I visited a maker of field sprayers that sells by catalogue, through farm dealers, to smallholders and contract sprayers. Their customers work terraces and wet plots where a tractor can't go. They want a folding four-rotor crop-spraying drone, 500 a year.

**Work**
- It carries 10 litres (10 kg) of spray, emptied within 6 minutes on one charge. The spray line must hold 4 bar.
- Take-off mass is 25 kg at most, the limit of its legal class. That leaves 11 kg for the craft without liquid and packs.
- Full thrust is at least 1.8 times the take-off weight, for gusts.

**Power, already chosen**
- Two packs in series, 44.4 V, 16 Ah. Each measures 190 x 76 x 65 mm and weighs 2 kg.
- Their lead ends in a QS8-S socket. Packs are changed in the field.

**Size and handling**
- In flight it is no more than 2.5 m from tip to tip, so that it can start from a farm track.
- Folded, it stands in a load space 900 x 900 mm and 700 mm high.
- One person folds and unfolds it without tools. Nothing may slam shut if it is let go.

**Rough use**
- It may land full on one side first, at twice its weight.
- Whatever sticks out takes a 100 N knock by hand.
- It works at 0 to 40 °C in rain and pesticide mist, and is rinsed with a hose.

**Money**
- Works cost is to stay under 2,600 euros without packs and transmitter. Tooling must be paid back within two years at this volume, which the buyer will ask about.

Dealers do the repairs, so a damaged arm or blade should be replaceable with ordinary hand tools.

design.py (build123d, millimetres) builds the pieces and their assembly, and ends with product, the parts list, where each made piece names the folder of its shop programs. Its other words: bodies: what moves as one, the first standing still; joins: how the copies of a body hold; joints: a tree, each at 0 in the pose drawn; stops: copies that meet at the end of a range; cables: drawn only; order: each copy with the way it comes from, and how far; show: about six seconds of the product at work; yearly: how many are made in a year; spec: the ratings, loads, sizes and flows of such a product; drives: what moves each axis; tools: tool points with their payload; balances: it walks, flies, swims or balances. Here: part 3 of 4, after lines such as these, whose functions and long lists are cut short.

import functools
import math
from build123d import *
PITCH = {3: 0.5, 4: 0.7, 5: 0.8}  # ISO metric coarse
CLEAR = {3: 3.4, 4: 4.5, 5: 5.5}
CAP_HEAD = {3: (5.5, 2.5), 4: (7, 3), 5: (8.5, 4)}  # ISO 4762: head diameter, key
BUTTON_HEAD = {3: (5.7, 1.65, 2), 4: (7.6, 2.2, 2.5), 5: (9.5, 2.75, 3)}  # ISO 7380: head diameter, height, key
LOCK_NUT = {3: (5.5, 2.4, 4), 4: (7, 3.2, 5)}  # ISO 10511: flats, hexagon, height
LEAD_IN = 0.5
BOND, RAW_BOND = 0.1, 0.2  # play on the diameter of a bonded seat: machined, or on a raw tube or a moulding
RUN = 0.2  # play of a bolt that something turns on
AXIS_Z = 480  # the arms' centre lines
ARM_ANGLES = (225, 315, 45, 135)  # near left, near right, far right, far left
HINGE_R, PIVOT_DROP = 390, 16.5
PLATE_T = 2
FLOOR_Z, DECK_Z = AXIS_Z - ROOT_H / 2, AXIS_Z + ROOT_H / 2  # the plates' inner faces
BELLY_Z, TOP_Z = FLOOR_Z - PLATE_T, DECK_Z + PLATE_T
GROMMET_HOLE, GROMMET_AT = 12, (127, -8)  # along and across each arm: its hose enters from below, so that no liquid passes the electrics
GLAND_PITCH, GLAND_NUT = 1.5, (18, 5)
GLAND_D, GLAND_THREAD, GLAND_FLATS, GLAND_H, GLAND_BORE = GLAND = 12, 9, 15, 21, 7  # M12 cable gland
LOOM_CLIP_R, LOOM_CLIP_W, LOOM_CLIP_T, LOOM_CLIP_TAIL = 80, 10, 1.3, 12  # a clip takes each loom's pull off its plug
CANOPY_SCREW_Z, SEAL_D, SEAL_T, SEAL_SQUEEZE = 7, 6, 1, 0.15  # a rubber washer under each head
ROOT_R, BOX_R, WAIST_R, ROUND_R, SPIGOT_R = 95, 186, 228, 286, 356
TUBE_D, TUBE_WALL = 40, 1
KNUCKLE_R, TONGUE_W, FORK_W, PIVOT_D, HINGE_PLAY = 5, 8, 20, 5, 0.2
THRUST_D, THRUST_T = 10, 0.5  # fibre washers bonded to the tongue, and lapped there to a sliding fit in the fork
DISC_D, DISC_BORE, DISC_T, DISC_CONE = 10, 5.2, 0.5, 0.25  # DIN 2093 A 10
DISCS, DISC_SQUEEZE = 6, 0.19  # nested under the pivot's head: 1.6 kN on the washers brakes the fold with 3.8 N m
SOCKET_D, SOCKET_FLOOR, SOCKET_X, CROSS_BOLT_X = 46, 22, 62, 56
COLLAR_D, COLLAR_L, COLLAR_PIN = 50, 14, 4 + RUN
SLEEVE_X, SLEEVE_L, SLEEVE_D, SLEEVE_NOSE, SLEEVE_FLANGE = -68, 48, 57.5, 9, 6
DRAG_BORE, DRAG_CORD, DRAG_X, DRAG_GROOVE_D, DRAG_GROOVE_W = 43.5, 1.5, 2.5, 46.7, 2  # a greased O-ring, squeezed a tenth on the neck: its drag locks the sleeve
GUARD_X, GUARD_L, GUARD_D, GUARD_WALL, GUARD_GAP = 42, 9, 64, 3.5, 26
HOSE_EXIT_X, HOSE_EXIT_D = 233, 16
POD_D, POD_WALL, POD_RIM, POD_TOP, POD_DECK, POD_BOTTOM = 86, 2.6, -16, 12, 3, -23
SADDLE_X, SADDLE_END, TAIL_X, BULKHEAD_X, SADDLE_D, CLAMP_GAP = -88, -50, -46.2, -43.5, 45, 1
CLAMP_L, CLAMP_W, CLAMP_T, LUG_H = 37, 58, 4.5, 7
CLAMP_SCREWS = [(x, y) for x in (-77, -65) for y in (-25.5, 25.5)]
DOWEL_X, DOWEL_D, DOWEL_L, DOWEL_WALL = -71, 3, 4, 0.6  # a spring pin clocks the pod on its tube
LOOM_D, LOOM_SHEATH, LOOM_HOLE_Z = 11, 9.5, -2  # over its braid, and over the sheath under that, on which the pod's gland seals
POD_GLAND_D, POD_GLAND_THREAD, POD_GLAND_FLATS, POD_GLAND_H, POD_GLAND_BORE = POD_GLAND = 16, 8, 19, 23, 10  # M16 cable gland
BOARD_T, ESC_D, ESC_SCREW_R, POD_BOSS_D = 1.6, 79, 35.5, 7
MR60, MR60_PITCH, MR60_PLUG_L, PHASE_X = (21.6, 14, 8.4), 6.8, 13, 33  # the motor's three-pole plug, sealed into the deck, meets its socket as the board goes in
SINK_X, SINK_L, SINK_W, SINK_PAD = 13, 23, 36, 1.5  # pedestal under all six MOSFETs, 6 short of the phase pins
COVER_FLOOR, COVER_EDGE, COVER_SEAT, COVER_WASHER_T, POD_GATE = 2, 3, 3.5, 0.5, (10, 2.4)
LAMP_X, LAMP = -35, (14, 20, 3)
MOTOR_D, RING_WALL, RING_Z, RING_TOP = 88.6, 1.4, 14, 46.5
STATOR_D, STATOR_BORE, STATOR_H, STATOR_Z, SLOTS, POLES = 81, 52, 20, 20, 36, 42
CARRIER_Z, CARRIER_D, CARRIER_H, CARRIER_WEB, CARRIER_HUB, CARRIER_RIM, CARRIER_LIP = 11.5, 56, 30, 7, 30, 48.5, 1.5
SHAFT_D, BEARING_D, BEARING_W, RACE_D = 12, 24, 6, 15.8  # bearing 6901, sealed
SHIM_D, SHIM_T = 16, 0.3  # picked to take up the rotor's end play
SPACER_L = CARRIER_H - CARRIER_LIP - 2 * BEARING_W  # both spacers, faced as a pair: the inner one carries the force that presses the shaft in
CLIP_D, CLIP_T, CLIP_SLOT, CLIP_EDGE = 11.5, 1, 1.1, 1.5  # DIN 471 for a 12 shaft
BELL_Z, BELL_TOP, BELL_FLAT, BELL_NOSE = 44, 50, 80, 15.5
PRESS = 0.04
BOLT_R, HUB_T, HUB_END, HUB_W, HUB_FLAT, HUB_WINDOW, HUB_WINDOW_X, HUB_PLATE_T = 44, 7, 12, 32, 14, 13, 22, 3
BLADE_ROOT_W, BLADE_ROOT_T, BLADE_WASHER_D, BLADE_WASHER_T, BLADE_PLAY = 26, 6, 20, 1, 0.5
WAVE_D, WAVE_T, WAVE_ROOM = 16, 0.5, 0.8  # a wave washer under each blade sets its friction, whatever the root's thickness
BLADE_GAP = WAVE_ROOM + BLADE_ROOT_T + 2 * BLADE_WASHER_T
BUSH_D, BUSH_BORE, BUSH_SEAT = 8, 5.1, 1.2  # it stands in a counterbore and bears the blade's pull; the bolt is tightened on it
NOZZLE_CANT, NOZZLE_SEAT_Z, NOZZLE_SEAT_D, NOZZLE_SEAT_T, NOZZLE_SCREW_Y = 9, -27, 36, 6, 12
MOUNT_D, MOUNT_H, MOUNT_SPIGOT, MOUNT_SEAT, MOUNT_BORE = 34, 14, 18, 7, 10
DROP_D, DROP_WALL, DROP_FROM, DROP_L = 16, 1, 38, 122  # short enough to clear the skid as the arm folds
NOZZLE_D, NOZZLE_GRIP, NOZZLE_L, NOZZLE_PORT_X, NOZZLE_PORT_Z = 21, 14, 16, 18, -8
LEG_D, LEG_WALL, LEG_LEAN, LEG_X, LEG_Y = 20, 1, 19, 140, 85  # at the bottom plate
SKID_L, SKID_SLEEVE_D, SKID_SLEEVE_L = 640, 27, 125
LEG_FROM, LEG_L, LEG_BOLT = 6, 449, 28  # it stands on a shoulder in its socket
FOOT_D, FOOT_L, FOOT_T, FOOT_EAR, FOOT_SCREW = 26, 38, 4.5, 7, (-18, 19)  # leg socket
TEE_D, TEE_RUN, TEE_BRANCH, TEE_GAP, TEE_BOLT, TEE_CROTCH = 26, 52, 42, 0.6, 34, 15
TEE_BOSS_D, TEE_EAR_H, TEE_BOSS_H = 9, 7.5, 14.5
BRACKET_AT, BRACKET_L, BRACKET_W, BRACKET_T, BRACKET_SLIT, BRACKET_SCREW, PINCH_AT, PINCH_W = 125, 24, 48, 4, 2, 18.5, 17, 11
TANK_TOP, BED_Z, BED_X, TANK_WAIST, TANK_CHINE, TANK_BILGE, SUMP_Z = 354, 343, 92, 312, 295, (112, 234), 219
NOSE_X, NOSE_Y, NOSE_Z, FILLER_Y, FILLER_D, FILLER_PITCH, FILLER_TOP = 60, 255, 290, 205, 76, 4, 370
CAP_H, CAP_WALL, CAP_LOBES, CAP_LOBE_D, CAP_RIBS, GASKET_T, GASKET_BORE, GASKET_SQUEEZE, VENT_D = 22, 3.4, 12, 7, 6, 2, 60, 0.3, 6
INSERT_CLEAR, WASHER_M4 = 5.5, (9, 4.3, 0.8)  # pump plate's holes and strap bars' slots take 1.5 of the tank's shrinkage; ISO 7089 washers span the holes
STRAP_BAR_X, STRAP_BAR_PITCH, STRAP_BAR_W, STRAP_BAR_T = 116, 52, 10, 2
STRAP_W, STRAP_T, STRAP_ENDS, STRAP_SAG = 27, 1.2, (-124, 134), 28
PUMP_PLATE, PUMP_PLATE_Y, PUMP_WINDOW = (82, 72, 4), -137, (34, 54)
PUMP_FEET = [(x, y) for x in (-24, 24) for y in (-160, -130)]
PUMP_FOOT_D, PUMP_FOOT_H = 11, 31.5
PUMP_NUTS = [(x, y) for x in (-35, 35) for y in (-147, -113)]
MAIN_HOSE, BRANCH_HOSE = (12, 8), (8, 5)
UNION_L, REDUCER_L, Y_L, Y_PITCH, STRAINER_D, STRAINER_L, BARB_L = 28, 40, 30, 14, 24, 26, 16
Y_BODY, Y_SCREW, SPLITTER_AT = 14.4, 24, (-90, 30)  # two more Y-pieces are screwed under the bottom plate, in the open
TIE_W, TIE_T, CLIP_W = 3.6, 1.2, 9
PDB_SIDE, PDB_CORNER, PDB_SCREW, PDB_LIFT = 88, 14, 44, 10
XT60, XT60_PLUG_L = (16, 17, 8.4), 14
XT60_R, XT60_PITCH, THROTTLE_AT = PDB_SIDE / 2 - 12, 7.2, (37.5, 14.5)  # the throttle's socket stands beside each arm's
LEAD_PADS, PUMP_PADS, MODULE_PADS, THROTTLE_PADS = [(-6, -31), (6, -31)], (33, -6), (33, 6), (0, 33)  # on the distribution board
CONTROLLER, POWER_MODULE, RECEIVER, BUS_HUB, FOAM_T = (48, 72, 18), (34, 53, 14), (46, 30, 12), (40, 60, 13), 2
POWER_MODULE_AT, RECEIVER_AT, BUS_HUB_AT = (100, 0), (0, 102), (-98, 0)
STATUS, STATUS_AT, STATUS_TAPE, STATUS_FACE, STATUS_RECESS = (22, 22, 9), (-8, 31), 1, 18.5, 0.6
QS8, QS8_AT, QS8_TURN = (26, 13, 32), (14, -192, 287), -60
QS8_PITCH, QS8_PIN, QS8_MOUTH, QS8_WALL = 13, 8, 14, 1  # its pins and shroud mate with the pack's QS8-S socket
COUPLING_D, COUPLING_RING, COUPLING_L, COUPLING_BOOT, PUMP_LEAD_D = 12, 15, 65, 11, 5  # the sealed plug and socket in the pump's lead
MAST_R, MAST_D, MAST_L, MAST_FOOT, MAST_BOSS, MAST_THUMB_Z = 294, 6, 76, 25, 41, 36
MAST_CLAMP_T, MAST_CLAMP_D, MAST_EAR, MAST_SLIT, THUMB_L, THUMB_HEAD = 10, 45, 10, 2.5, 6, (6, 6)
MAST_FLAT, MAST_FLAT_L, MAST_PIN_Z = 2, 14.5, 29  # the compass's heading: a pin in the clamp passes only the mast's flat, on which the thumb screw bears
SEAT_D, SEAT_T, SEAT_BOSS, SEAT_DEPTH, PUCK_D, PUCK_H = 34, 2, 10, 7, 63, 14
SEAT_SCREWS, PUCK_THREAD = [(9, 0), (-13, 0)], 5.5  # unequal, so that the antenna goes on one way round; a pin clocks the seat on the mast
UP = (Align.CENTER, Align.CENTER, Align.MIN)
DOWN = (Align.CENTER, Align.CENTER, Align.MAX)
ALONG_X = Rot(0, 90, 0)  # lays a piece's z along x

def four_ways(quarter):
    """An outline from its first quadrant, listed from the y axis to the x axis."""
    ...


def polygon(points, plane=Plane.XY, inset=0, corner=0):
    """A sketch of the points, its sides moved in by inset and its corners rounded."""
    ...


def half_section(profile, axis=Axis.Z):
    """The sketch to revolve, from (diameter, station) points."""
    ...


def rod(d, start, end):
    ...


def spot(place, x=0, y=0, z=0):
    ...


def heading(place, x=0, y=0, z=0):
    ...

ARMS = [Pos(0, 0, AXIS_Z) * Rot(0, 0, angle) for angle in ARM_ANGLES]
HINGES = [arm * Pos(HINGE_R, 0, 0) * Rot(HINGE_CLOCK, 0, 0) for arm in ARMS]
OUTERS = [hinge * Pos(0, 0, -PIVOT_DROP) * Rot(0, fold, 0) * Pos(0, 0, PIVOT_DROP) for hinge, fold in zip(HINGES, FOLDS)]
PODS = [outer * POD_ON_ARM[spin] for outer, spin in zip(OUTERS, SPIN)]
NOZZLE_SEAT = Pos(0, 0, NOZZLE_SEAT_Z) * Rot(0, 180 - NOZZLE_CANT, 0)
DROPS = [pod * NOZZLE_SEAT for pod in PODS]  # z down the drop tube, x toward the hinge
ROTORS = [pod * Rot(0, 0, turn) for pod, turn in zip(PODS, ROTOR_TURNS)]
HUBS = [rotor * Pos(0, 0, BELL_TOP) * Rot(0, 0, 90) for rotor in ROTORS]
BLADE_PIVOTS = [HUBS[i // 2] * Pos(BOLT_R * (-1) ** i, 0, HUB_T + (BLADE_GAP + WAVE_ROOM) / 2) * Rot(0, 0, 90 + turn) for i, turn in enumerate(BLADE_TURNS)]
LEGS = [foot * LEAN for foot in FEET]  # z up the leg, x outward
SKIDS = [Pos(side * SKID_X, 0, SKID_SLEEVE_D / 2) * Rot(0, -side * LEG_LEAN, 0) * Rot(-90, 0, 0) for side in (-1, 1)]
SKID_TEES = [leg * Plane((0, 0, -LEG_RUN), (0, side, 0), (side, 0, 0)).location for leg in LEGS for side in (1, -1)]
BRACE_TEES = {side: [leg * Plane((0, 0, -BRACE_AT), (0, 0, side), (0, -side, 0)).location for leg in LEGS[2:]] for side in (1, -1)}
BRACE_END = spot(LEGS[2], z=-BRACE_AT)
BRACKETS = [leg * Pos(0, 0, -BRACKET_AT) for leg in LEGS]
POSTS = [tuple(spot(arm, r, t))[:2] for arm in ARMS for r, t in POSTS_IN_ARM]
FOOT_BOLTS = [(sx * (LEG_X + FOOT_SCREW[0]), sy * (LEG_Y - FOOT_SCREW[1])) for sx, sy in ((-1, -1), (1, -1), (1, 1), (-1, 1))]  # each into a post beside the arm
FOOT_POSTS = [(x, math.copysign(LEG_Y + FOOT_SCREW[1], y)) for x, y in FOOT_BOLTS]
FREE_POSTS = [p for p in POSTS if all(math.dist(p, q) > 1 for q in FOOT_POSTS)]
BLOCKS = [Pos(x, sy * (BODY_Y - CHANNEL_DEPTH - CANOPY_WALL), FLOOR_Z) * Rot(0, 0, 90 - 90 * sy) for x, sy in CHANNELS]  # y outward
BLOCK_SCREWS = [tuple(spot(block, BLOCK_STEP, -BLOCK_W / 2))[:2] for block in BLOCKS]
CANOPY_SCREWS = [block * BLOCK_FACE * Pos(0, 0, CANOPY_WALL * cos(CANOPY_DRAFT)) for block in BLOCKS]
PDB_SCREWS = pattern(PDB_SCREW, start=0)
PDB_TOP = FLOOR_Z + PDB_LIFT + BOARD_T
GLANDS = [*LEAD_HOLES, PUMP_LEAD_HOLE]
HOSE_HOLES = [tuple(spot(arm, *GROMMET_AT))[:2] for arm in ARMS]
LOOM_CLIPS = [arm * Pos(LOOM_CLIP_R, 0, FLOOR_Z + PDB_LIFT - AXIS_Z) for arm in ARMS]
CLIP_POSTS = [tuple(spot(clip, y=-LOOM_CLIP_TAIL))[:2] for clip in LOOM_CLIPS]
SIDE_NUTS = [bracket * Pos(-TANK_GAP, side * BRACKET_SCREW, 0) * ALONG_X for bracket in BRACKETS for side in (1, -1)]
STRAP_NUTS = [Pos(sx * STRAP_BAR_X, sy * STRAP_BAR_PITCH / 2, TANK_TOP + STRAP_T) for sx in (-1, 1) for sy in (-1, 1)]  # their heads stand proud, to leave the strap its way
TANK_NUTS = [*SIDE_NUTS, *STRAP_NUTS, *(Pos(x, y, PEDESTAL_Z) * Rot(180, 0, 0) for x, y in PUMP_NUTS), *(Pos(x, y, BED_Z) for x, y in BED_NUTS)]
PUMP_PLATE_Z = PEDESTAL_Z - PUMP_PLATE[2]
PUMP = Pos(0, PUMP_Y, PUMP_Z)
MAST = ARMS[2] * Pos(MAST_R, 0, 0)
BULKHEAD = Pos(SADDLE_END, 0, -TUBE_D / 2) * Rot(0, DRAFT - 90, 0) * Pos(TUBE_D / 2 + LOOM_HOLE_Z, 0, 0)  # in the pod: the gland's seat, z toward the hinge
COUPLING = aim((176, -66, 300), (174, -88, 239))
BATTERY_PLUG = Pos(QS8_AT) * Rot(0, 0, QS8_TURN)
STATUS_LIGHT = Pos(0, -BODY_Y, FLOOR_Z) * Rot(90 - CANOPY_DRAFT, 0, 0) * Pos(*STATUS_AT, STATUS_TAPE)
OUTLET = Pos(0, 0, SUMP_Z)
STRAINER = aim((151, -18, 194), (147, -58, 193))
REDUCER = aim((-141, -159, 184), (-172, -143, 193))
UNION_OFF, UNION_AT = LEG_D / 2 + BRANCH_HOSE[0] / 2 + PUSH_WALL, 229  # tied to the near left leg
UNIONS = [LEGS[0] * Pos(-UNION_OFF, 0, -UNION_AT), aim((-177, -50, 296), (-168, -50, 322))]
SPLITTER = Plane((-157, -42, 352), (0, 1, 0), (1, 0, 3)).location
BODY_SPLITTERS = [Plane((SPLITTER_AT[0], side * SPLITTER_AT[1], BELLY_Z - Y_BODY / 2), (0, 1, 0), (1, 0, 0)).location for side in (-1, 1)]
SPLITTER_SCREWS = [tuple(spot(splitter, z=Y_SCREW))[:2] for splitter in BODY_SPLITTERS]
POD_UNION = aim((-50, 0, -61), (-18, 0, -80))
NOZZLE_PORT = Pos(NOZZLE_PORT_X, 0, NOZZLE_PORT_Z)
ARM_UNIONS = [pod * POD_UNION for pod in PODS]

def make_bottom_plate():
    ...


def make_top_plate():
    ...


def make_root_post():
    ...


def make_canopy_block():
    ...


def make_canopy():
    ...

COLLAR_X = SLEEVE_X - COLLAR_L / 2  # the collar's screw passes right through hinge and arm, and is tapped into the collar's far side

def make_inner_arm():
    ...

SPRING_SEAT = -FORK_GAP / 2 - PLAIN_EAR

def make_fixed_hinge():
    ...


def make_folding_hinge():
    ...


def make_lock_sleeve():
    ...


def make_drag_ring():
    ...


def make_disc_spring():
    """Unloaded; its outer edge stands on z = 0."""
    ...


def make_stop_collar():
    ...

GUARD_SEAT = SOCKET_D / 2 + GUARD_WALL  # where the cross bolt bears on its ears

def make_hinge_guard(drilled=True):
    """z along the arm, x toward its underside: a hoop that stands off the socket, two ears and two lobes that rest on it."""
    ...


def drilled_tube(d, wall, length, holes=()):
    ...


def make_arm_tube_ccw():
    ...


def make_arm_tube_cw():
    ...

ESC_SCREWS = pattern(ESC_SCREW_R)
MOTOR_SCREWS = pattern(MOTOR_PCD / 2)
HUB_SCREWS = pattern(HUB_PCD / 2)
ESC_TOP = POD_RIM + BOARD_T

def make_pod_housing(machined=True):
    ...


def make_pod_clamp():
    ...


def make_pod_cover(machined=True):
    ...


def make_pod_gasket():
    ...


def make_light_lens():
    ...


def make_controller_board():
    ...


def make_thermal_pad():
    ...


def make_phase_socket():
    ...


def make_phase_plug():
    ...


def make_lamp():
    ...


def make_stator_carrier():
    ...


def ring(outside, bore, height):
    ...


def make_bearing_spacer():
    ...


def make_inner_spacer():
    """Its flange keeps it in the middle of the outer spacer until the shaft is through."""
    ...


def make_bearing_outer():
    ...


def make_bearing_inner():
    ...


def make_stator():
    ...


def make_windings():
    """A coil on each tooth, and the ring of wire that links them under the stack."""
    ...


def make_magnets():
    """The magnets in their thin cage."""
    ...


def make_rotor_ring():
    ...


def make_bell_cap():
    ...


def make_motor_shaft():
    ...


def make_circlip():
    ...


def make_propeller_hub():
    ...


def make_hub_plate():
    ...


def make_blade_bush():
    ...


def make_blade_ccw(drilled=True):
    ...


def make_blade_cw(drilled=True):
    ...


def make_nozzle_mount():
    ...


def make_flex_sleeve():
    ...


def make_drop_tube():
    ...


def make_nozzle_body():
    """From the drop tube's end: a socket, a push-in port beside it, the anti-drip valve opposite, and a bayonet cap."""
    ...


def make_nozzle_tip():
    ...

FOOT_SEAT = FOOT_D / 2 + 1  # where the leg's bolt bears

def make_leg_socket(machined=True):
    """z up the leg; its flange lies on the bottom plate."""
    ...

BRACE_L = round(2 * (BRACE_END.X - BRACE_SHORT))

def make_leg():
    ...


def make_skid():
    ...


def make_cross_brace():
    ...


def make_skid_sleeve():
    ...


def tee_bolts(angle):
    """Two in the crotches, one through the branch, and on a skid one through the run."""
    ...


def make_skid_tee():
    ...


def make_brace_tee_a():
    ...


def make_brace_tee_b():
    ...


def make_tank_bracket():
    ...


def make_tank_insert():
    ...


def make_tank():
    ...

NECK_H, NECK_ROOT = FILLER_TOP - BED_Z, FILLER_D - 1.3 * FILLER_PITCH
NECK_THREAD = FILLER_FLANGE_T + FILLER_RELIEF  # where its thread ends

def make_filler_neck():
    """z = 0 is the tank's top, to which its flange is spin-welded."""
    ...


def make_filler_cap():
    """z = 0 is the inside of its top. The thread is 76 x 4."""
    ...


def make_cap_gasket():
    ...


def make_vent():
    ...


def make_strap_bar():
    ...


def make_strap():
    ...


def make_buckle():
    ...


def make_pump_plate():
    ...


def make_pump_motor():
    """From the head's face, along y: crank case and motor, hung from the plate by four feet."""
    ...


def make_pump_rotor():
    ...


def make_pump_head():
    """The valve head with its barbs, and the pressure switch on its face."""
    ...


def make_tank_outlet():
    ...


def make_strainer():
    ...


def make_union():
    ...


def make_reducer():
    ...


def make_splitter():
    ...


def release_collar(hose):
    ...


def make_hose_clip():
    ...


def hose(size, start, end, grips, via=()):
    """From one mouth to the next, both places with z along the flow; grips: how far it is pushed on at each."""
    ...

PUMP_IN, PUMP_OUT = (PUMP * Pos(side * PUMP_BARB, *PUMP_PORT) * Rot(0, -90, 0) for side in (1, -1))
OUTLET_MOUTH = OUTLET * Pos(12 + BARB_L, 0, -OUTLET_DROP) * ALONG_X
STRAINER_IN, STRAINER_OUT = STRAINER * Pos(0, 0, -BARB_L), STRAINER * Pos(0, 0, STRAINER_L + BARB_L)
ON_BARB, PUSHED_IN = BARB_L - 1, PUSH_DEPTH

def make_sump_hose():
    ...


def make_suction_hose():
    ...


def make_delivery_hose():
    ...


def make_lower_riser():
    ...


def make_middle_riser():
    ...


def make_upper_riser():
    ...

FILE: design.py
def make_nozzle_hose():
    """In the pod's frame."""
    port = NOZZLE_SEAT * Pos(0, 0, DROP_FROM + DROP_L) * NOZZLE_PORT
    return hose(BRANCH_HOSE, POD_UNION * Pos(0, 0, UNION_L), port, (PUSHED_IN, PUSHED_IN), [(-5, 0, -104)])


def make_cable_tie():
    """Round a leg and the union that lies against it."""
    def hull(grow):
        with BuildSketch() as sketch:
            with BuildLine() as circles:
                CenterArc((0, 0), LEG_D / 2 + grow, 0, 360)
                CenterArc((-UNION_OFF, 0), UNION_OFF - LEG_D / 2 + grow, 0, 360)
            make_hull(circles.edges())
        return sketch.sketch
    with BuildPart() as tie:
        extrude(hull(TIE_T), TIE_W)
        with Locations((LEG_D / 2, 0, -0.7)):
            Box(4.5, 6, TIE_W + 1.4, align=(Align.MIN, Align.CENTER, Align.MIN))
        extrude(hull(0), TIE_W + 1, both=True, mode=Mode.SUBTRACT)
    return tie.part


# ---------------------------------------------------------------- electrics
def distribution_outline():
    reach = PDB_SIDE / math.sqrt(2)
    return four_ways([(PDB_CORNER, reach - PDB_CORNER), (reach - PDB_CORNER, PDB_CORNER)])


def make_distribution_board():
    pins = [spot(Rot(0, 0, angle), XT60_R + 1, side * XT60_PITCH / 2) for angle in ARM_ANGLES for side in (1, -1)]
    with BuildPart() as board:
        extrude(polygon(distribution_outline()), BOARD_T)
        for d, places in ((3.2, PDB_SCREWS), (4.4, LEAD_PADS), (2.7, pins)):
            with Locations(*places):
                Hole(d / 2)
    return board.part


def keyed_outline(wide, high, plane=Plane.XY, inset=0, corner=0):
    """An XT, MR or QS plug's section: two corners cut, so that it goes in one way round."""
    x, y, cut = wide / 2, high / 2, high / 3
    return polygon([(-x, -y), (x - cut, -y), (x, cut - y), (x, y - cut), (x - cut, y), (-x, y)], plane, inset, corner)


def make_arm_socket():
    with BuildPart() as socket:
        extrude(keyed_outline(XT60[0], XT60[2], Plane.YZ), XT60[1])
        extrude(keyed_outline(XT60[0], XT60[2], Plane.YZ.offset(XT60[1]), 1), -7, mode=Mode.SUBTRACT)
    return socket.part


def make_arm_plug():
    with BuildPart() as plug:
        extrude(keyed_outline(XT60[0], XT60[2], Plane.YZ), XT60_PLUG_L)
        extrude(keyed_outline(XT60[0], XT60[2], Plane.YZ, 1 - PRESS / 2), -7)
    return plug.part


def make_battery_plug():
    with BuildPart() as plug:
        extrude(keyed_outline(*QS8[:2]), -QS8[2])
        extrude(keyed_outline(*QS8[:2], Plane.XY.offset(-QS8[2]), QS8_WALL), QS8_MOUTH, mode=Mode.SUBTRACT)
        with Locations((0, 0, -QS8[2] + 1)):
            with GridLocations(QS8_PITCH, 1, 2, 1):
                Cylinder(QS8_PIN / 2, QS8_MOUTH, align=UP)
    return plug.part


def make_pump_coupling():
    """Plug and socket, screwed together by a ring, each moulded onto its lead with a tapered boot."""
    half = [(0, COUPLING_BOOT), (PUMP_LEAD_D, COUPLING_BOOT), (PUMP_LEAD_D, 0), (7, 0), (8.5, 0.5), (9.5, COUPLING_BOOT), (COUPLING_D, COUPLING_BOOT + 2),
            (COUPLING_D, COUPLING_L / 2 - 8), (COUPLING_RING, COUPLING_L / 2 - 7)]
    with BuildPart() as coupling:
        revolve(half_section([*half, *((d, COUPLING_L - z) for d, z in reversed(half))]))
    return coupling.part


def module(size, ports):
    """A cased unit, with a row of sockets in each end."""
    with BuildPart() as case:
        with BuildSketch():
            RectangleRounded(size[0], size[1], 3)
        extrude(amount=size[2])
        chamfer(case.faces().sort_by(Axis.Z)[-1].edges(), 1)
        with Locations((0, 0, size[2] / 2)):
            with GridLocations(9, size[1], ports, 2):
                Box(7, 8, 5, mode=Mode.SUBTRACT)
    return case.part


def make_canopy_washer():
    return ring(SEAL_D, 3.2, SEAL_T)


def make_light_tape():
    with BuildPart() as tape:
        Box(STATUS[0] - 4, STATUS[1] - 4, STATUS_TAPE, align=DOWN)
    return tape.part


def make_foam_pad():
    with BuildPart() as pad:
        Box(30, 28, FOAM_T, align=UP)
    return pad.part


def make_status_light():
    with BuildPart() as light:
        with BuildSketch():
            RectangleRounded(STATUS[0], STATUS[1], 5)
        extrude(amount=STATUS[2])
        chamfer(light.faces().sort_by(Axis.Z)[-1].edges(), 0.8)
        with BuildSketch(Plane.XY.offset(STATUS[2])):
            RectangleRounded(STATUS_FACE, STATUS_FACE, 3.5)
        extrude(amount=-STATUS_RECESS, mode=Mode.SUBTRACT)
        add([rod(6, (0, 0, STATUS[2] / 2), (-STATUS[0] / 2 - 6, 0, STATUS[2] / 2))])  # strain relief
    return light.part


def make_status_lens():
    with BuildPart() as lens:
        Box(5, 5, 1, align=UP)
    return lens.part


MAST_PINCH_Z = -MAST_CLAMP_D / 2 - MAST_EAR / 2


def mast_clamp_section():
    with BuildSketch(Plane.YZ) as section:
        Circle(MAST_CLAMP_D / 2)
        Rectangle(MAST_CLAMP_T + 2, MAST_BOSS, align=(Align.CENTER, Align.MIN))
        Rectangle(MAST_CLAMP_T + 2, MAST_CLAMP_D / 2 + MAST_EAR - 1, align=(Align.CENTER, Align.MAX))
        fillet(section.vertices().filter_by(lambda v: abs(abs(v.X) - MAST_CLAMP_T / 2 - 1) < 0.1 and math.hypot(v.X, v.Y) < MAST_CLAMP_D / 2 + 0.1), 3.2)
        Circle((TUBE_D - RAW_BOND) / 2, mode=Mode.SUBTRACT)
        Rectangle(MAST_SLIT, MAST_CLAMP_D, align=(Align.CENTER, Align.MAX), mode=Mode.SUBTRACT)
    return section.sketch


def make_mast_clamp():
    with BuildPart() as clamp:
        extrude(mast_clamp_section(), MAST_CLAMP_T / 2, both=True)
        with Locations((0, 0, MAST_BOSS)):
            CounterSinkHole((MAST_D + BOND) / 2, (MAST_D + BOND) / 2 + LEAD_IN, MAST_BOSS - MAST_FOOT, 90)
        add(rod(DOWEL_D, (0, 0, MAST_PIN_Z), (0, TUBE_D, MAST_PIN_Z)), mode=Mode.SUBTRACT)
        add([rod(CLEAR[3], (0, -TUBE_D, MAST_PINCH_Z), (0, 0, MAST_PINCH_Z)), rod(3, (0, 0, MAST_PINCH_Z), (0, TUBE_D, MAST_PINCH_Z))], mode=Mode.SUBTRACT)
        add(rod(3, (0, 0, MAST_THUMB_Z), (0, TUBE_D, MAST_THUMB_Z)), mode=Mode.SUBTRACT)
    return clamp.part


SEAT_PIN_Y = SEAT_BOSS / 2 - DOWEL_L  # the inner end of the seat's pin


def make_mast():
    with BuildPart() as mast:
        Cylinder(MAST_D / 2, MAST_L, align=UP)
        with Locations((0, MAST_FLAT, 0)):
            Box(MAST_D, MAST_D, MAST_FLAT_L, align=(Align.CENTER, Align.MIN, Align.MIN), mode=Mode.SUBTRACT)
        add(rod(DOWEL_D + BOND, (0, SEAT_PIN_Y - 0.5, MAST_L - SEAT_DEPTH / 2), (0, MAST_D, MAST_L - SEAT_DEPTH / 2)), mode=Mode.SUBTRACT)
    return mast.part

SEAT_OUTSIDE = [(SEAT_BOSS - 1, -SEAT_DEPTH), (SEAT_BOSS, -SEAT_DEPTH + LEAD_IN), (SEAT_BOSS, 0), (SEAT_D, 0), (SEAT_D, SEAT_T)]


def make_antenna_seat():
    bore = MAST_D + BOND
    with BuildPart() as seat:
        revolve(half_section([*SEAT_OUTSIDE, (0, SEAT_T), (0, 0), (bore, 0), (bore, LEAD_IN - SEAT_DEPTH), (bore + 2 * LEAD_IN, -SEAT_DEPTH)]))
        add(rod(DOWEL_D, (0, 0, -SEAT_DEPTH / 2), (0, SEAT_BOSS, -SEAT_DEPTH / 2)), mode=Mode.SUBTRACT)
        with Locations(*SEAT_SCREWS):
            Hole((3 + RUN) / 2)
    return seat.part


def make_antenna():
    with BuildPart() as puck:
        Cylinder(PUCK_D / 2, PUCK_H, align=UP)
        rims = puck.edges().filter_by(GeomType.CIRCLE).sort_by(Axis.Z)
        fillet(rims[-1], PUCK_H / 2)
        fillet(puck.edges().filter_by(GeomType.CIRCLE).sort_by(Axis.Z)[0], PUCK_H / 3)
        with Locations(*SEAT_SCREWS):
            Hole(3 / 2, PUCK_THREAD)
    return puck.part


# ---------------------------------------------------------------- standard parts
def cap_screw(size, length):
    head, key = CAP_HEAD[size]
    tip = 0.12 * size
    with BuildPart() as screw:
        revolve(half_section([(0, -length), (size - 2 * tip, -length), (size, tip - length), (size, 0), (head, 0), (head, 0.9 * size), (0.9 * head, size), (0, size)]))
        with BuildSketch(Plane.XY.offset(size)):
            RegularPolygon(key / 2, 6, major_radius=False)
        extrude(amount=-0.55 * size, mode=Mode.SUBTRACT)
    return screw.part


def button_screw(size, length):
    head, high, key = BUTTON_HEAD[size]
    tip = 0.12 * size
    with BuildPart() as screw:
        revolve(half_section([(0, -length), (size - 2 * tip, -length), (size, tip - length), (size, 0), (head, 0), (head, 0.15 * high), (0.9 * head, 0.4 * high), (0.42 * head, high), (0, high)]))
        with BuildSketch(Plane.XY.offset(high)):
            RegularPolygon(key / 2, 6, major_radius=False)
        extrude(amount=-0.6 * high, mode=Mode.SUBTRACT)
    return screw.part


def lock_nut(size):
    flats, hexagon, high = LOCK_NUT[size]
    with BuildPart() as nut:
        with BuildSketch():
            RegularPolygon(flats / 2, 6, major_radius=False)
        extrude(amount=hexagon)
        with Locations((0, 0, hexagon)):
            Cone(0.47 * flats, 0.4 * flats, high - hexagon, align=UP)
        Hole(size / 2)
    return nut.part


def make_dowel():
    with BuildPart() as pin:
        Cylinder(DOWEL_D / 2, DOWEL_L, align=UP)
        chamfer(pin.edges().filter_by(GeomType.CIRCLE), 0.3)
        Hole(DOWEL_D / 2 - DOWEL_WALL)
        Box(0.4, DOWEL_D, DOWEL_L, align=(Align.CENTER, Align.MAX, Align.MIN), mode=Mode.SUBTRACT)
    return pin.part


def cable_gland(d, thread_l, flats, high, bore):
    """Sealing ring, body and dome nut; z = 0 is the wall's face."""
    with BuildPart() as gland:
        revolve(half_section([(0, -thread_l), (d, -thread_l), (d, 0), (flats, 0), (flats - 0.6, high - 6), (d, high - 2), (bore + 2, high), (0, high)]))
        for z, hexagon in ((1, 4), (6, high - 13.5)):
            with BuildSketch(Plane.XY.offset(z)):
                RegularPolygon(flats / 2, 6, major_radius=False)
            extrude(amount=hexagon)
        Hole(bore / 2)
    return gland.part


def make_gland_nut():
    with BuildPart() as nut:
        with BuildSketch():
            RegularPolygon(GLAND_NUT[0] / 2, 6, major_radius=False)
        extrude(amount=GLAND_NUT[1])
        Hole(GLAND_D / 2)
    return nut.part


def make_loom_clip():
    """A P-clip round x, its two tails on z = 0."""
    with BuildPart() as clip:
        with BuildSketch(Plane.YZ):
            Rectangle(LOOM_CLIP_TAIL + LOOM_CLIP_W / 2, 2 * LOOM_CLIP_T, align=(Align.MAX, Align.MIN))
            with Locations((0, LOOM_D / 2 + LOOM_CLIP_T)):
                Circle(LOOM_D / 2 + LOOM_CLIP_T)
                Circle(LOOM_D / 2, mode=Mode.SUBTRACT)
        extrude(amount=LOOM_CLIP_W / 2, both=True)
        with Locations((0, -LOOM_CLIP_TAIL)):
            Hole(CLEAR[3] / 2)
    return clip.part


def make_plate_grommet():
    """Its lower lip is tapered, to push through."""
    bore, flange = BRANCH_HOSE[0], GROMMET_HOLE + 4
    with BuildPart() as grommet:
        revolve(half_section([(bore, 2), (flange - 1, 2), (flange, 1), (flange, 0), (GROMMET_HOLE, 0), (GROMMET_HOLE, -PLATE_T), (flange - 2, -PLATE_T), (GROMMET_HOLE - 1, -PLATE_T - 2), (bore, -PLATE_T - 2)]))
    return grommet.part


def make_tube_grommet():
    """As it sits in the arm tube's wall, bent round x."""
    with BuildPart() as grommet:
        add(drilled_tube(TUBE_D + 4, TUBE_WALL + 4, 40).moved(Pos(-20, 0, 0)))
        Cylinder(HOSE_EXIT_D / 2 + 2, TUBE_D, align=DOWN, mode=Mode.INTERSECT)
        add(drilled_tube(TUBE_D, TUBE_WALL, 40, [(HOSE_EXIT_D, 20, (0, 0, 1), False)]).moved(Pos(-20, 0, 0)), mode=Mode.SUBTRACT)
        Hole(HOSE_EXIT_D / 2 - 2)
    return grommet.part


def make_thumb_screw():
    with BuildPart() as screw:
        revolve(half_section([(0, -THUMB_L), (2.4, -THUMB_L), (3, 0.3 - THUMB_L), (3, 0), (THUMB_HEAD[0], 0), THUMB_HEAD, (0, THUMB_HEAD[1])]))
    return screw.part


# ---------------------------------------------------------------- where the copies stand
FLIP = Rot(180, 0, 0)  # z downward
TO_Y, FROM_Y = Rot(-90, 0, 0), Rot(90, 0, 0)  # z along +y, z along -y
UPRIGHT = Rot(0, -90, 0)  # stands a tube's x along z


def on(places, *spots):
    """Each of the spots, on each of the places."""
    return [place * where for place in places for where in spots]


def level(points, z, turn=Location()):
    return [Pos(x, y, z) * turn for x, y in points]


HUB_TOP = HUB_T + BLADE_GAP + HUB_PLATE_T
BLADE_BOLTS = [(BOLT_R, 0), (-BOLT_R, 0)]
TEE_PAIRS = [(place, 90) for place in SKID_TEES[::2]] + [(place, 90 - LEG_LEAN) for place in BRACE_TEES[1]]
TEE_EARS = [place * Pos(*point) for place, angle in TEE_PAIRS for point in tee_bolts(angle)[:2]]
TEE_BOSSES = [place * Pos(*tee_bolts(angle)[2]) for place, angle in TEE_PAIRS] + SKID_TEES[::2]
NOZZLES = on(DROPS, Pos(0, 0, DROP_FROM + DROP_L))
NOZZLE_TIPS = [nozzle * Pos(0, 0, NOZZLE_L) * Rot(0, 0, angle % 180 - 90) for nozzle, angle in zip(NOZZLES, ARM_ANGLES)]  # their fans lie across the line of flight
BEARINGS = on(PODS, Pos(0, 0, CARRIER_Z), Pos(0, 0, CARRIER_Z + BEARING_W + SPACER_L))
SOCKETS = on(ARMS, Pos(XT60_R, 0, PDB_TOP + XT60[2] / 2 - AXIS_Z))
AVIONICS = level([(0, 0), POWER_MODULE_AT, RECEIVER_AT, BUS_HUB_AT], TOP_Z + FOAM_T)
CAP = Pos(0, FILLER_Y, FILLER_TOP + GASKET_T - GASKET_SQUEEZE)
ANTENNA = MAST * Pos(0, 0, MAST_FOOT + MAST_L)
MAST_PINS = [MAST * Pos(0, MAST_FLAT + BOND / 2, MAST_PIN_Z) * TO_Y, ANTENNA * Pos(0, SEAT_PIN_Y, -SEAT_DEPTH / 2) * TO_Y]
PIVOTS = on(HINGES, Pos(0, SPRING_SEAT, -PIVOT_DROP) * FROM_Y)  # z out of the plain ear
Y_MOUTHS = [FLIP, Pos(-Y_PITCH / 2, 0, Y_L), Pos(Y_PITCH / 2, 0, Y_L)]
BARBS = [OUTLET_MOUTH, STRAINER_IN * FLIP, STRAINER_OUT, PUMP_IN * FLIP, PUMP_OUT]  # z out of the barb

if __name__ == "__main__":
    def put(piece, places):
        return [place * piece for place in places]

    m3x6, m3x10, m3x12, collar = button_screw(3, 6), button_screw(3, 10), cap_screw(3, 12), release_collar(BRANCH_HOSE[0])
    m4x10, m3_nut, m4_nut, spacer = button_screw(4, 10), lock_nut(3), lock_nut(4), ring(6, 3, PDB_LIFT)
    assembly = Compound(children=[
        Pos(0, 0, BELLY_Z) * make_bottom_plate(),  # Bottom plate
        Pos(0, 0, DECK_Z) * make_top_plate(),  # Top plate
        *put(make_root_post(), level(POSTS + FOOT_BOLTS, FLOOR_Z)),  # Root post
        *put(m4x10, level(POSTS + FOOT_BOLTS, TOP_Z) + level(FREE_POSTS, BELLY_Z, FLIP)),  # Plate screw
        *put(make_canopy_block(), BLOCKS),  # Canopy block
        *put(m3x10, level(BLOCK_SCREWS, BELLY_Z, FLIP)),  # Block screw
        Pos(0, 0, FLOOR_Z) * make_canopy(),  # Canopy
        *put(make_canopy_washer(), CANOPY_SCREWS),  # Canopy washer
        *put(m3x10, on(CANOPY_SCREWS, Pos(0, 0, SEAL_T - SEAL_SQUEEZE))),  # Canopy screw
        *put(make_plate_grommet(), level(HOSE_HOLES, FLOOR_Z)),  # Plate grommet
        *put(cable_gland(*GLAND), level(GLANDS, FLOOR_Z)),  # Cable gland
        *put(make_gland_nut(), level(GLANDS, BELLY_Z, FLIP)),  # Gland nut
        *put(spacer, level(PDB_SCREWS, FLOOR_Z)),  # Board spacer
        Pos(0, 0, FLOOR_Z + PDB_LIFT) * make_distribution_board(),  # Distribution board
        *put(m3x6, level(PDB_SCREWS, BELLY_Z, FLIP) + level(PDB_SCREWS, PDB_TOP)),  # Board screw
        *put(make_arm_socket(), SOCKETS),  # Arm socket
        *put(make_arm_plug(), on(SOCKETS, Pos(XT60[1], 0, 0))),  # Arm plug
        *put(spacer, level(CLIP_POSTS, FLOOR_Z)),  # Clip spacer
        *put(make_loom_clip(), LOOM_CLIPS),  # Loom clip
        *put(m3x6, level(CLIP_POSTS, BELLY_Z, FLIP) + level(CLIP_POSTS, FLOOR_Z + PDB_LIFT + 2 * LOOM_CLIP_T)),  # Clip screw
        BATTERY_PLUG * make_battery_plug(),  # Battery plug
        *put(make_foam_pad(), on(AVIONICS, Pos(0, 0, -FOAM_T))),  # Foam tape
        AVIONICS[0] * module(CONTROLLER, 4),  # Flight controller
        AVIONICS[1] * module(POWER_MODULE, 2),  # Power module
        AVIONICS[2] * module(RECEIVER, 2),  # Receiver
        AVIONICS[3] * module(BUS_HUB, 3),  # Bus hub
        STATUS_LIGHT * make_light_tape(),  # Light tape
        STATUS_LIGHT * make_status_light(),  # Status light
        STATUS_LIGHT * Pos(0, 0, STATUS[2] - STATUS_RECESS) * make_status_lens(),  # Status window
        MAST * make_mast_clamp(),  # Mast clamp
        MAST * Pos(0, -MAST_CLAMP_T / 2 - 1, MAST_PINCH_Z) * FROM_Y * m3x12,  # Mast clamp screw
        MAST * Pos(0, 0, MAST_FOOT) * make_mast(),  # Mast
        MAST * Pos(0, MAST_FLAT + THUMB_L, MAST_THUMB_Z) * TO_Y * make_thumb_screw(),  # Thumb screw
        ANTENNA * make_antenna_seat(),  # Antenna seat
        ANTENNA * Pos(0, 0, SEAT_T) * make_antenna(),  # Antenna
        *put(m3x6, on([ANTENNA], *level(SEAT_SCREWS, 0, FLIP))),  # Antenna screw
        *put(make_dowel(), MAST_PINS),  # Mast pin
        *put(make_inner_arm(), on(ARMS, Pos(ROOT_R, 0, 0))),  # Inner arm
        *put(make_fixed_hinge(), HINGES),  # Fixed hinge
        *put(make_lock_sleeve(), on(HINGES, Pos(SLEEVE_X, 0, 0))),  # Lock sleeve
        *put(make_drag_ring(), on(HINGES, Pos(SLEEVE_X + DRAG_X, 0, 0) * ALONG_X)),  # Drag ring
        *put(make_stop_collar(), on(HINGES, Pos(SLEEVE_X - COLLAR_L, 0, 0))),  # Stop collar
        *put(cap_screw(4, COLLAR_D), on(HINGES, Pos(COLLAR_X, 0, -COLLAR_D / 2) * FLIP)),  # Collar screw
        *put(make_disc_spring(), on(PIVOTS, *(Pos(0, 0, k * DISC_T) for k in range(DISCS)))),  # Disc spring
        *put(button_screw(PIVOT_D, FORK_W), on(PIVOTS, Pos(0, 0, DISCS * DISC_T + DISC_CONE - DISC_SQUEEZE))),  # Pivot bolt
        *put(ring(THRUST_D, PIVOT_D + 0.3, THRUST_T), on(HINGES, Pos(0, -TONGUE_W / 2, -PIVOT_DROP) * FROM_Y, Pos(0, TONGUE_W / 2, -PIVOT_DROP) * TO_Y)),  # Thrust washer
        *put(make_folding_hinge(), OUTERS),  # Folding hinge
        *put(make_arm_tube_ccw(), on(OUTERS[0::2], Pos(SOCKET_FLOOR, 0, 0))),  # Arm tube CCW
        *put(make_arm_tube_cw(), on(OUTERS[1::2], Pos(SOCKET_FLOOR, 0, 0))),  # Arm tube CW
        *put(make_hinge_guard(), on(OUTERS, Pos(GUARD_X, 0, 0) * ALONG_X)),  # Hinge guard
        *put(cap_screw(4, 60), on(OUTERS, Pos(CROSS_BOLT_X, -GUARD_SEAT, 0) * FROM_Y)),  # Cross bolt
        *put(m4_nut, on(OUTERS, Pos(CROSS_BOLT_X, GUARD_SEAT, 0) * TO_Y)),  # Cross nut
        *put(make_tube_grommet(), on(OUTERS, Pos(HOSE_EXIT_X, 0, 0))),  # Tube grommet
        *put(make_pod_housing(), PODS),  # Pod housing
        *put(cable_gland(*POD_GLAND), on(PODS, BULKHEAD)),  # Loom gland
        *put(make_phase_plug(), on(PODS, Pos(0, 0, ESC_TOP + MR60[1]))),  # Phase plug
        *put(make_phase_socket(), on(PODS, Pos(0, 0, ESC_TOP))),  # Phase socket
        *put(make_pod_clamp(), on(PODS, Pos(SADDLE_X, 0, 0))),  # Pod clamp
        *put(make_dowel(), on(PODS, Pos(DOWEL_X, 0, SADDLE_D / 2 - DOWEL_L))),  # Dowel
        *put(m3x12, on(PODS, *level(CLAMP_SCREWS, CLAMP_GAP / 2 + CLAMP_T))),  # Clamp screw
        *put(make_controller_board(), on(PODS, Pos(0, 0, POD_RIM))),  # Controller board
        *put(make_thermal_pad(), on(PODS, Pos(SINK_X, 0, POD_RIM - SINK_PAD))),  # Thermal pad
        *put(make_pod_cover(), PODS),  # Pod cover
        *put(make_pod_gasket(), on(PODS, Pos(0, 0, POD_RIM))),  # Pod gasket
        *put(ring(5.6, 3.2, COVER_WASHER_T), on(PODS, *level(ESC_SCREWS, POD_BOTTOM + COVER_SEAT, FLIP))),  # Cover washer
        *put(m3x12, on(PODS, *level(ESC_SCREWS, POD_BOTTOM + COVER_SEAT - COVER_WASHER_T, FLIP))),  # Cover screw
        *put(make_lamp(), on(PODS, Pos(LAMP_X, 0, POD_BOTTOM))),  # Navigation lamp
        *put(make_light_lens(), on(PODS, Pos(0, 0, POD_BOTTOM))),  # Light lens
        *put(make_stator_carrier(), on(PODS, Pos(0, 0, CARRIER_Z))),  # Stator carrier
        *put(cap_screw(4, 10), on(PODS, *level(MOTOR_SCREWS, POD_TOP - POD_DECK, FLIP))),  # Motor screw
        *put(make_bearing_outer(), BEARINGS),  # Bearing outer ring
        *put(make_bearing_inner(), BEARINGS),  # Bearing inner ring
        *put(make_bearing_spacer(), on(PODS, Pos(0, 0, CARRIER_Z + BEARING_W))),  # Bearing spacer
        *put(make_inner_spacer(), on(ROTORS, Pos(0, 0, CARRIER_Z + BEARING_W))),  # Inner spacer
        *put(make_stator(), on(PODS, Pos(0, 0, STATOR_Z))),  # Stator
        *put(make_windings(), on(PODS, Pos(0, 0, STATOR_Z))),  # Windings
        *put(make_magnets(), on(ROTORS, Pos(0, 0, STATOR_Z))),  # Magnets
        *put(make_rotor_ring(), on(ROTORS, Pos(0, 0, RING_Z))),  # Rotor ring
        *put(make_bell_cap(), on(ROTORS, Pos(0, 0, BELL_Z))),  # Bell cap
        *put(make_motor_shaft(), on(ROTORS, Pos(0, 0, BELL_TOP))),  # Motor shaft
        *put(ring(SHIM_D, SHAFT_D + BOND, SHIM_T), on(ROTORS, Pos(0, 0, CARRIER_Z - SHIM_T))),  # Shim
        *put(make_circlip(), on(ROTORS, Pos(0, 0, CARRIER_Z - SHIM_T - CLIP_T))),  # Circlip
        *put(make_propeller_hub(), HUBS),  # Propeller hub
        *put(make_hub_plate(), on(HUBS, Pos(0, 0, HUB_T + BLADE_GAP))),  # Hub plate
        *put(button_screw(4, 25), on(HUBS, *level(HUB_SCREWS, HUB_TOP))),  # Hub screw
        *put(cap_screw(5, 18), on(HUBS, *level(BLADE_BOLTS, HUB_TOP))),  # Blade bolt
        *put(make_blade_bush(), on(HUBS, *level(BLADE_BOLTS, HUB_T - BUSH_SEAT))),  # Blade bush
        *put(ring(WAVE_D, BUSH_D + 0.4, WAVE_T), on(HUBS, *level(BLADE_BOLTS, HUB_T))),  # Wave washer
        *put(ring(BLADE_WASHER_D, BUSH_D + 0.4, BLADE_WASHER_T), on(BLADE_PIVOTS, Pos(0, 0, -BLADE_ROOT_T / 2 - BLADE_WASHER_T), Pos(0, 0, BLADE_ROOT_T / 2))),  # Blade washer
        *put(make_blade_ccw(), BLADE_PIVOTS[0:2] + BLADE_PIVOTS[4:6]),  # Blade CCW
        *put(make_blade_cw(), BLADE_PIVOTS[2:4] + BLADE_PIVOTS[6:8]),  # Blade CW
        *put(make_nozzle_mount(), DROPS),  # Nozzle mount
        *put(m3x12, on(DROPS, *level([(0, NOZZLE_SCREW_Y), (0, -NOZZLE_SCREW_Y)], MOUNT_SEAT))),  # Mount screw
        *put(make_flex_sleeve(), on(DROPS, Pos(0, 0, MOUNT_H) * UPRIGHT)),  # Flex sleeve
        *put(make_drop_tube(), on(DROPS, Pos(0, 0, DROP_FROM) * UPRIGHT)),  # Drop tube
        *put(make_nozzle_body(), NOZZLES),  # Nozzle body
        *put(make_nozzle_tip(), NOZZLE_TIPS),  # Nozzle tip
        *put(make_nozzle_hose(), PODS),  # Nozzle hose
        *put(make_leg_socket(), LEGS),  # Leg socket
        *put(cap_screw(4, 16), level(FOOT_POSTS + FOOT_BOLTS, BELLY_Z - FOOT_T, FLIP)),  # Socket screw
        *put(make_leg(), on(LEGS, Pos(0, 0, -LEG_FROM) * ALONG_X)),  # Leg
        *put(cap_screw(4, 35), on(LEGS, Pos(FOOT_SEAT, 0, -LEG_BOLT) * ALONG_X)),  # Leg bolt
        *put(m4_nut, on(LEGS, Pos(-FOOT_SEAT, 0, -LEG_BOLT) * UPRIGHT)),  # Leg nut
        *put(make_skid(), on(SKIDS, Pos(0, 0, -SKID_L / 2) * UPRIGHT)),  # Skid
        *put(make_skid_sleeve(), on(SKIDS, Pos(0, 0, -SKID_L / 2) * UPRIGHT, Pos(0, 0, SKID_L / 2) * ALONG_X)),  # Skid sleeve
        Pos(-BRACE_L / 2, BRACE_END.Y, BRACE_END.Z) * make_cross_brace(),  # Cross brace
        *put(make_skid_tee(), SKID_TEES),  # Skid tee
        *put(make_brace_tee_a(), BRACE_TEES[1]),  # Brace tee A
        *put(make_brace_tee_b(), BRACE_TEES[-1]),  # Brace tee B
        *put(cap_screw(3, 20), on(TEE_EARS, Pos(0, 0, TEE_EAR_H))),  # Tee screw
        *put(cap_screw(3, 35), on(TEE_BOSSES, Pos(0, 0, TEE_BOSS_H))),  # Tee bolt
        *put(m3_nut, on(TEE_EARS, Pos(0, 0, -TEE_EAR_H) * FLIP) + on(TEE_BOSSES, Pos(0, 0, -TEE_BOSS_H) * FLIP)),  # Tee nut
        *put(make_tank_bracket(), BRACKETS),  # Tank bracket
        *put(cap_screw(3, 10), on(BRACKETS, Pos(-PINCH_AT, -PINCH_W / 2, 0) * FROM_Y)),  # Pinch screw
        *put(m3x6, on(BRACKETS, Pos(TEE_D / 2, 0, 0) * ALONG_X)),  # Bracket screw
        Pos(0, 0, 0) * make_tank(),  # Tank
        *put(make_tank_insert(), TANK_NUTS),  # Tank insert
        *put(cap_screw(4, 10), on(SIDE_NUTS, Pos(0, 0, BRACKET_T)) + level(PUMP_NUTS, PUMP_PLATE_Z - WASHER_M4[2], FLIP)),  # Tank screw
        *put(ring(*WASHER_M4), level(PUMP_NUTS, PUMP_PLATE_Z, FLIP)),  # Tank washer
        Pos(0, FILLER_Y, BED_Z) * make_filler_neck(),  # Filler neck
        Pos(0, FILLER_Y, FILLER_TOP) * make_cap_gasket(),  # Cap gasket
        CAP * make_filler_cap(),  # Filler cap
        CAP * Pos(0, 0, CAP_WALL) * make_vent(),  # Vent
        Pos(0, 0, TANK_TOP) * make_strap(),  # Battery strap
        Pos(STRAP_ENDS[0], 0, TANK_TOP) * make_buckle(),  # Strap buckle
        *put(make_strap_bar(), level([(-STRAP_BAR_X, 0), (STRAP_BAR_X, 0)], TANK_TOP + STRAP_T)),  # Strap bar
        *put(button_screw(4, 8), on(STRAP_NUTS, Pos(0, 0, STRAP_BAR_T))),  # Strap screw
        OUTLET * make_tank_outlet(),  # Tank outlet
        Pos(0, PUMP_PLATE_Y, PUMP_PLATE_Z) * make_pump_plate(),  # Pump plate
        PUMP * make_pump_motor(),  # Pump motor
        PUMP * make_pump_rotor(),  # Pump rotor
        PUMP * make_pump_head(),  # Pump head
        *put(cap_screw(4, 35), level(PUMP_FEET, PUMP_PLATE_Z - PUMP_FOOT_H, FLIP)),  # Pump screw
        COUPLING * make_pump_coupling(),  # Pump coupling
        STRAINER * make_strainer(),  # Strainer
        REDUCER * make_reducer(),  # Reducer
        *put(make_union(), UNIONS + ARM_UNIONS),  # Union
        *put(make_splitter(), [SPLITTER, *BODY_SPLITTERS]),  # Y-piece
        *put(cap_screw(3, 25), level(SPLITTER_SCREWS, BELLY_Z - Y_BODY, FLIP)),  # Splitter screw
        *put(m3_nut, level(SPLITTER_SCREWS, FLOOR_Z)),  # Splitter nut
        *put(collar, on(UNIONS + ARM_UNIONS, FLIP, Pos(0, 0, UNION_L))),  # Union collar
        *put(collar, on([SPLITTER, *BODY_SPLITTERS], *Y_MOUTHS)),  # Y-piece collar
        *put(collar, on(NOZZLES, NOZZLE_PORT * FLIP)),  # Nozzle collar
        REDUCER * Pos(0, 0, REDUCER_L) * collar,  # Reducer collar

        REDUCER * FLIP * release_collar(MAIN_HOSE[0]),  # Reducer inlet collar
        Pos(0, 0, 0) * make_sump_hose(),  # Sump hose
        Pos(0, 0, 0) * make_suction_hose(),  # Suction hose
        Pos(0, 0, 0) * make_delivery_hose(),  # Delivery hose
        Pos(0, 0, 0) * make_lower_riser(),  # Lower riser
        Pos(0, 0, 0) * make_middle_riser(),  # Middle riser
        Pos(0, 0, 0) * make_upper_riser(),  # Upper riser
        *put(make_hose_clip(), on(BARBS, Pos(0, 0, -CLIP_W - 3))),  # Hose clip
        LEGS[0] * Pos(0, 0, 3 - UNION_AT) * make_cable_tie(),  # Cable tie
    ])


# ---------------------------------------------------------------- product
def named(piece, *numbers):
    return [f"{piece}-{n}" for n in numbers]


def share(piece, k, count=1):
    """The k-th set of count copies, from 0."""
    return named(piece, *range(k * count + 1, (k + 1) * count + 1))


def way(place, x=0, y=0, z=0):
    return tuple(heading(place, x, y, z))


def step(copies, place=Location(), x=0, y=0, z=0):
    """Puts copies in from x, y, z of a place: the way they come from, as long as their travel."""
    return {"put": copies, "from": tuple(heading(place, x, y, z).normalized()), "travel": math.hypot(x, y, z)}


def group(name, first, *steps):
    return {"group": name, "steps": [{"put": first}, *steps]}


def made(material, finish):
    return {"material": material, "finish": finish}


def bought(name, material, finish, grams, **more):
    return {"bought": name, "material": material, "finish": finish, "grams": grams, **more}


def thread(male, d, pitch, z0, z1):
    return {"male": male, "d": d, "pitch": pitch, "from": [0, 0, z0], "to": [0, 0, z1]}


ALLOY, LAMINATE, NYLON, ACETAL = "aluminium 6061-T6", "carbon fibre", "PA6-GF30", "acetal (POM)"
ANODISED, BLACK, CARBON, BLUE, NATURAL = "#1d1d1f anodised", "black plastic", "#202022 plastic", "#1a56c8 plastic", "#ececea plastic"
MADE = {
    "Bottom plate": made(LAMINATE, CARBON), "Top plate": made(LAMINATE, CARBON), "Root post": made(ALLOY, ANODISED), "Canopy block": made(ALLOY, ANODISED),
    "Canopy": made("ABS", "#1272c4 plastic"), "Distribution board": made("FR4", "green plastic"), "Controller board": made("FR4", "green plastic"),
    "Mast clamp": made(ALLOY, ANODISED), "Mast": made("aluminium 7075-T6", ANODISED), "Antenna seat": made(ALLOY, ANODISED),
    "Inner arm": made("aluminium A380", "#202022 paint"), "Fixed hinge": made(ALLOY, ANODISED), "Folding hinge": made(ALLOY, ANODISED), "Lock sleeve": made(ALLOY, ANODISED),
    "Stop collar": made(ALLOY, ANODISED), "Hinge guard": made(NYLON, BLACK), "Arm tube CCW": made(LAMINATE, CARBON), "Arm tube CW": made(LAMINATE, CARBON),
    "Pod housing": made("aluminium A380", "black paint"), "Pod cover": made("aluminium A380", "black paint"), "Pod clamp": made("aluminium 6063-T6", ANODISED), "Light lens": made("PC", "clear"),
    "Pod gasket": made("foam", "dark grey foam"),
    "Stator carrier": made(ALLOY, "aluminium"), "Bearing spacer": made(ALLOY, "aluminium"), "Inner spacer": made(ALLOY, "aluminium"),
    "Rotor ring": made("steel C45", "black paint"), "Bell cap": made(ALLOY, ANODISED),
    "Motor shaft": made("stainless steel 303", "stainless steel"), "Propeller hub": made(ALLOY, ANODISED), "Hub plate": made(ALLOY, ANODISED),
    "Blade bush": made("stainless steel 303", "stainless steel"), "Blade CCW": made(NYLON, CARBON), "Blade CW": made(NYLON, CARBON),
    "Nozzle mount": made(ACETAL, BLACK), "Flex sleeve": made("rubber EPDM", "black rubber"), "Drop tube": made(ALLOY, ANODISED),
    "Leg socket": made("aluminium A380", "black paint"), "Leg": made(LAMINATE, CARBON), "Skid": made(LAMINATE, CARBON), "Cross brace": made(LAMINATE, CARBON), "Skid sleeve": made("foam", "black foam"),
    "Skid tee": made(NYLON, BLACK), "Brace tee A": made(NYLON, BLACK), "Brace tee B": made(NYLON, BLACK), "Tank bracket": made("aluminium 6063-T6", ANODISED),
    "Tank": made("HDPE", NATURAL), "Filler neck": {**made("HDPE", NATURAL), "threads": [thread(True, FILLER_D, FILLER_PITCH, NECK_THREAD, NECK_H - 2)]},
    "Cap gasket": made("rubber EPDM", "black rubber"), "Strap bar": made(ALLOY, ANODISED), "Pump plate": made(ALLOY, ANODISED)}
STANDARD = {"Drag ring": "ORING 43.5x1.5", "Bearing outer ring": "BEARING 6901", "Bearing inner ring": "BEARING 6901", "Wave washer": "DIN137 M8"}
FASTENERS = {  # those without a lock nut go in with threadlocker, which also seals the threads that enter a pod
    "Plate screw": "ISO7380 M4x10", "Block screw": "ISO7380 M3x10", "Canopy screw": "ISO7380 M3x10", "Board screw": "ISO7380 M3x6", "Clip screw": "ISO7380 M3x6", "Mast clamp screw": "ISO4762 M3x12",
    "Antenna screw": "ISO7380 M3x6", "Splitter screw": "ISO4762 M3x25", "Splitter nut": "ISO10511 M3", "Collar screw": "ISO4762 M4x50", "Pivot bolt": "ISO7380 M5x20", "Cross bolt": "ISO4762 M4x60", "Cross nut": "ISO10511 M4",
    "Clamp screw": "ISO4762 M3x12", "Cover screw": "ISO4762 M3x12", "Motor screw": "ISO4762 M4x10",
    "Hub screw": "ISO7380 M4x25", "Blade bolt": "ISO4762 M5x18", "Mount screw": "ISO4762 M3x12", "Socket screw": "ISO4762 M4x16",
    "Leg bolt": "ISO4762 M4x35", "Leg nut": "ISO10511 M4", "Tee screw": "ISO4762 M3x20", "Tee bolt": "ISO4762 M3x35", "Tee nut": "ISO10511 M3", "Pinch screw": "ISO4762 M3x10",
    "Bracket screw": "ISO7380 M3x6", "Tank screw": "ISO4762 M4x10", "Tank washer": "ISO7089 M4", "Strap screw": "ISO7380 M4x8", "Pump screw": "ISO4762 M4x35"}
STATOR_UNIT = "wound stator 8120, 36 slots, 100 rpm/V, 44.4 V 80 A peak in a phase"
PUMP_UNIT = "brushless motor 44.4 V 60 W with its driver and diaphragm pump head, 5 l/min, FKM"
NOZZLE_UNIT = "spray nozzle for a 16 mm tube, 8 mm push-in, anti-drip, flat fan 110-015"
REDUCER_UNIT, UNION_UNIT, Y_UNIT = "push-in reducer 12 to 8 mm", "push-in union 8 mm", "push-in Y-piece 8 mm, with a fixing hole"
SPACER = bought("anodised aluminium round spacer M3 x 10, threaded, outside 6", "aluminium", ANODISED, 0.6, threads=[thread(False, 3, PITCH[3], 0, PDB_LIFT)])
SPRING_PIN = bought("slotted spring pin ISO 8752 3 x 4, heavy duty, stainless", "stainless spring steel 301", "stainless steel", 0.13, flexible=True)
STATUS_UNIT, STRAP_UNIT = "status LED module 5 V 0.5 W, IP67", "hook-and-loop battery strap 27 x 600 with buckle"


def tubing(size, grams):
    return bought(f"polyurethane hose {size[0]} x {size[1]}, 10 bar", "TPU", "clear", grams, flexible=True, tube=size[0])


UNITS = {
    "Plate grommet": bought("push-in rubber grommet with tapered lip, 12 mm hole, 8 mm bore, 2 mm panel", "rubber", "black rubber", 1, flexible=True),
    "Tube grommet": bought("rubber grommet for a 16 mm hole, 16 x 12, 1 mm panel", "rubber", "black rubber", 1, flexible=True),
    "Loom gland": bought("cable gland M16 x 1.5 with sealing ring, cable 4.5 to 10 mm, nylon, IP68", "PA6", BLACK, 6.4, threads=[thread(True, POD_GLAND_D, GLAND_PITCH, 0, -POD_GLAND_THREAD)]),
    "Phase plug": bought("MR60 plug, 3 poles, 60 A", "PA6", "#e8b820 plastic", 5), "Phase socket": bought("MR60PB board socket, 3 poles, 60 A", "PA6", "#e8b820 plastic", 5),
    "Pump coupling": bought("in-line plug and socket, 3 poles, 60 V 5 A, IP67", "PA6", BLACK, 10),
    "Cable gland": bought("cable gland M12 x 1.5, long thread, cable 3.5 to 7 mm, nylon, IP68", "PA6", BLACK, 4, threads=[thread(True, GLAND_D, GLAND_PITCH, 0, -GLAND_THREAD)]),
    "Gland nut": bought("locknut M12 x 1.5 for a cable gland, nylon", "PA6", BLACK, 1, threads=[thread(False, GLAND_D, GLAND_PITCH, 0, GLAND_NUT[1])]),
    "Board spacer": SPACER, "Clip spacer": SPACER, "Loom clip": bought("nylon P-clip 11 mm, 10 wide, M3, black", "PA6", BLACK, 0.9, flexible=True),
    "Thrust washer": bought("vulcanised fibre washer M5, 5.3 x 10 x 0.5", "fibre", "#7a2e22 plastic", 0.035),
    "Disc spring": bought("disc spring DIN 2093 A, 10 x 5.2 x 0.5, stainless, 300 N", "stainless spring steel 301", "stainless steel", 0.22, flexible=True),
    "Dowel": SPRING_PIN, "Mast pin": SPRING_PIN,
    "Cover washer": bought("aluminium sealing washer M3, 3.2 x 5.6 x 0.5", "aluminium", "aluminium", 0.02),
    "Shim": bought("shim ring 12 x 16 x 0.3, stainless", "stainless steel 304", "stainless steel", 0.2),
    "Arm socket": bought("XT60PW board socket, 60 A", "PA6", "#e8b820 plastic", 4), "Arm plug": bought("XT60 plug, 60 A", "PA6", "#e8b820 plastic", 4),
    "Battery plug": bought("QS8-S anti-spark plug, 2 poles, 8 mm pins, 150 A continuous, 300 A peak", "PA6", "#e09a28 plastic", 18),
    "Foam tape": bought("double-sided foam tape pad 30 x 28 x 2", "foam", "dark grey foam", 1),
    "Flight controller": bought("flight controller 5 V 3 W, with inertial sensors and barometer, IP67", "ABS", BLACK, 87),
    "Power module": bought("power module 11-65 V in, 5 V 3 A out, IP67", "ABS", BLACK, 41), "Receiver": bought("radio receiver 2.4 GHz, 5 V 1 W, IP67", "ABS", BLACK, 16),
    "Bus hub": bought("CAN bus hub 5 V, IP67", "ABS", BLACK, 30),
    "Canopy washer": bought("sealing washer M3, 3.2 x 6 x 1", "rubber EPDM", "black rubber", 0.03),
    "Light tape": bought("double-sided foam tape pad 18 x 18 x 1", "foam", "dark grey foam", 0.2),
    "Status light": bought(STATUS_UNIT, "ABS", BLACK, 12), "Status window": bought(STATUS_UNIT, "PC", "white plastic", 0.1),
    "Antenna": bought("GNSS antenna with compass, 5 V 0.5 W, IP67", "ABS", "white plastic", 45,
                      threads=[{**thread(False, 3, PITCH[3], 0, 0), "from": [x, y, 0], "to": [x, y, PUCK_THREAD]} for x, y in SEAT_SCREWS]),
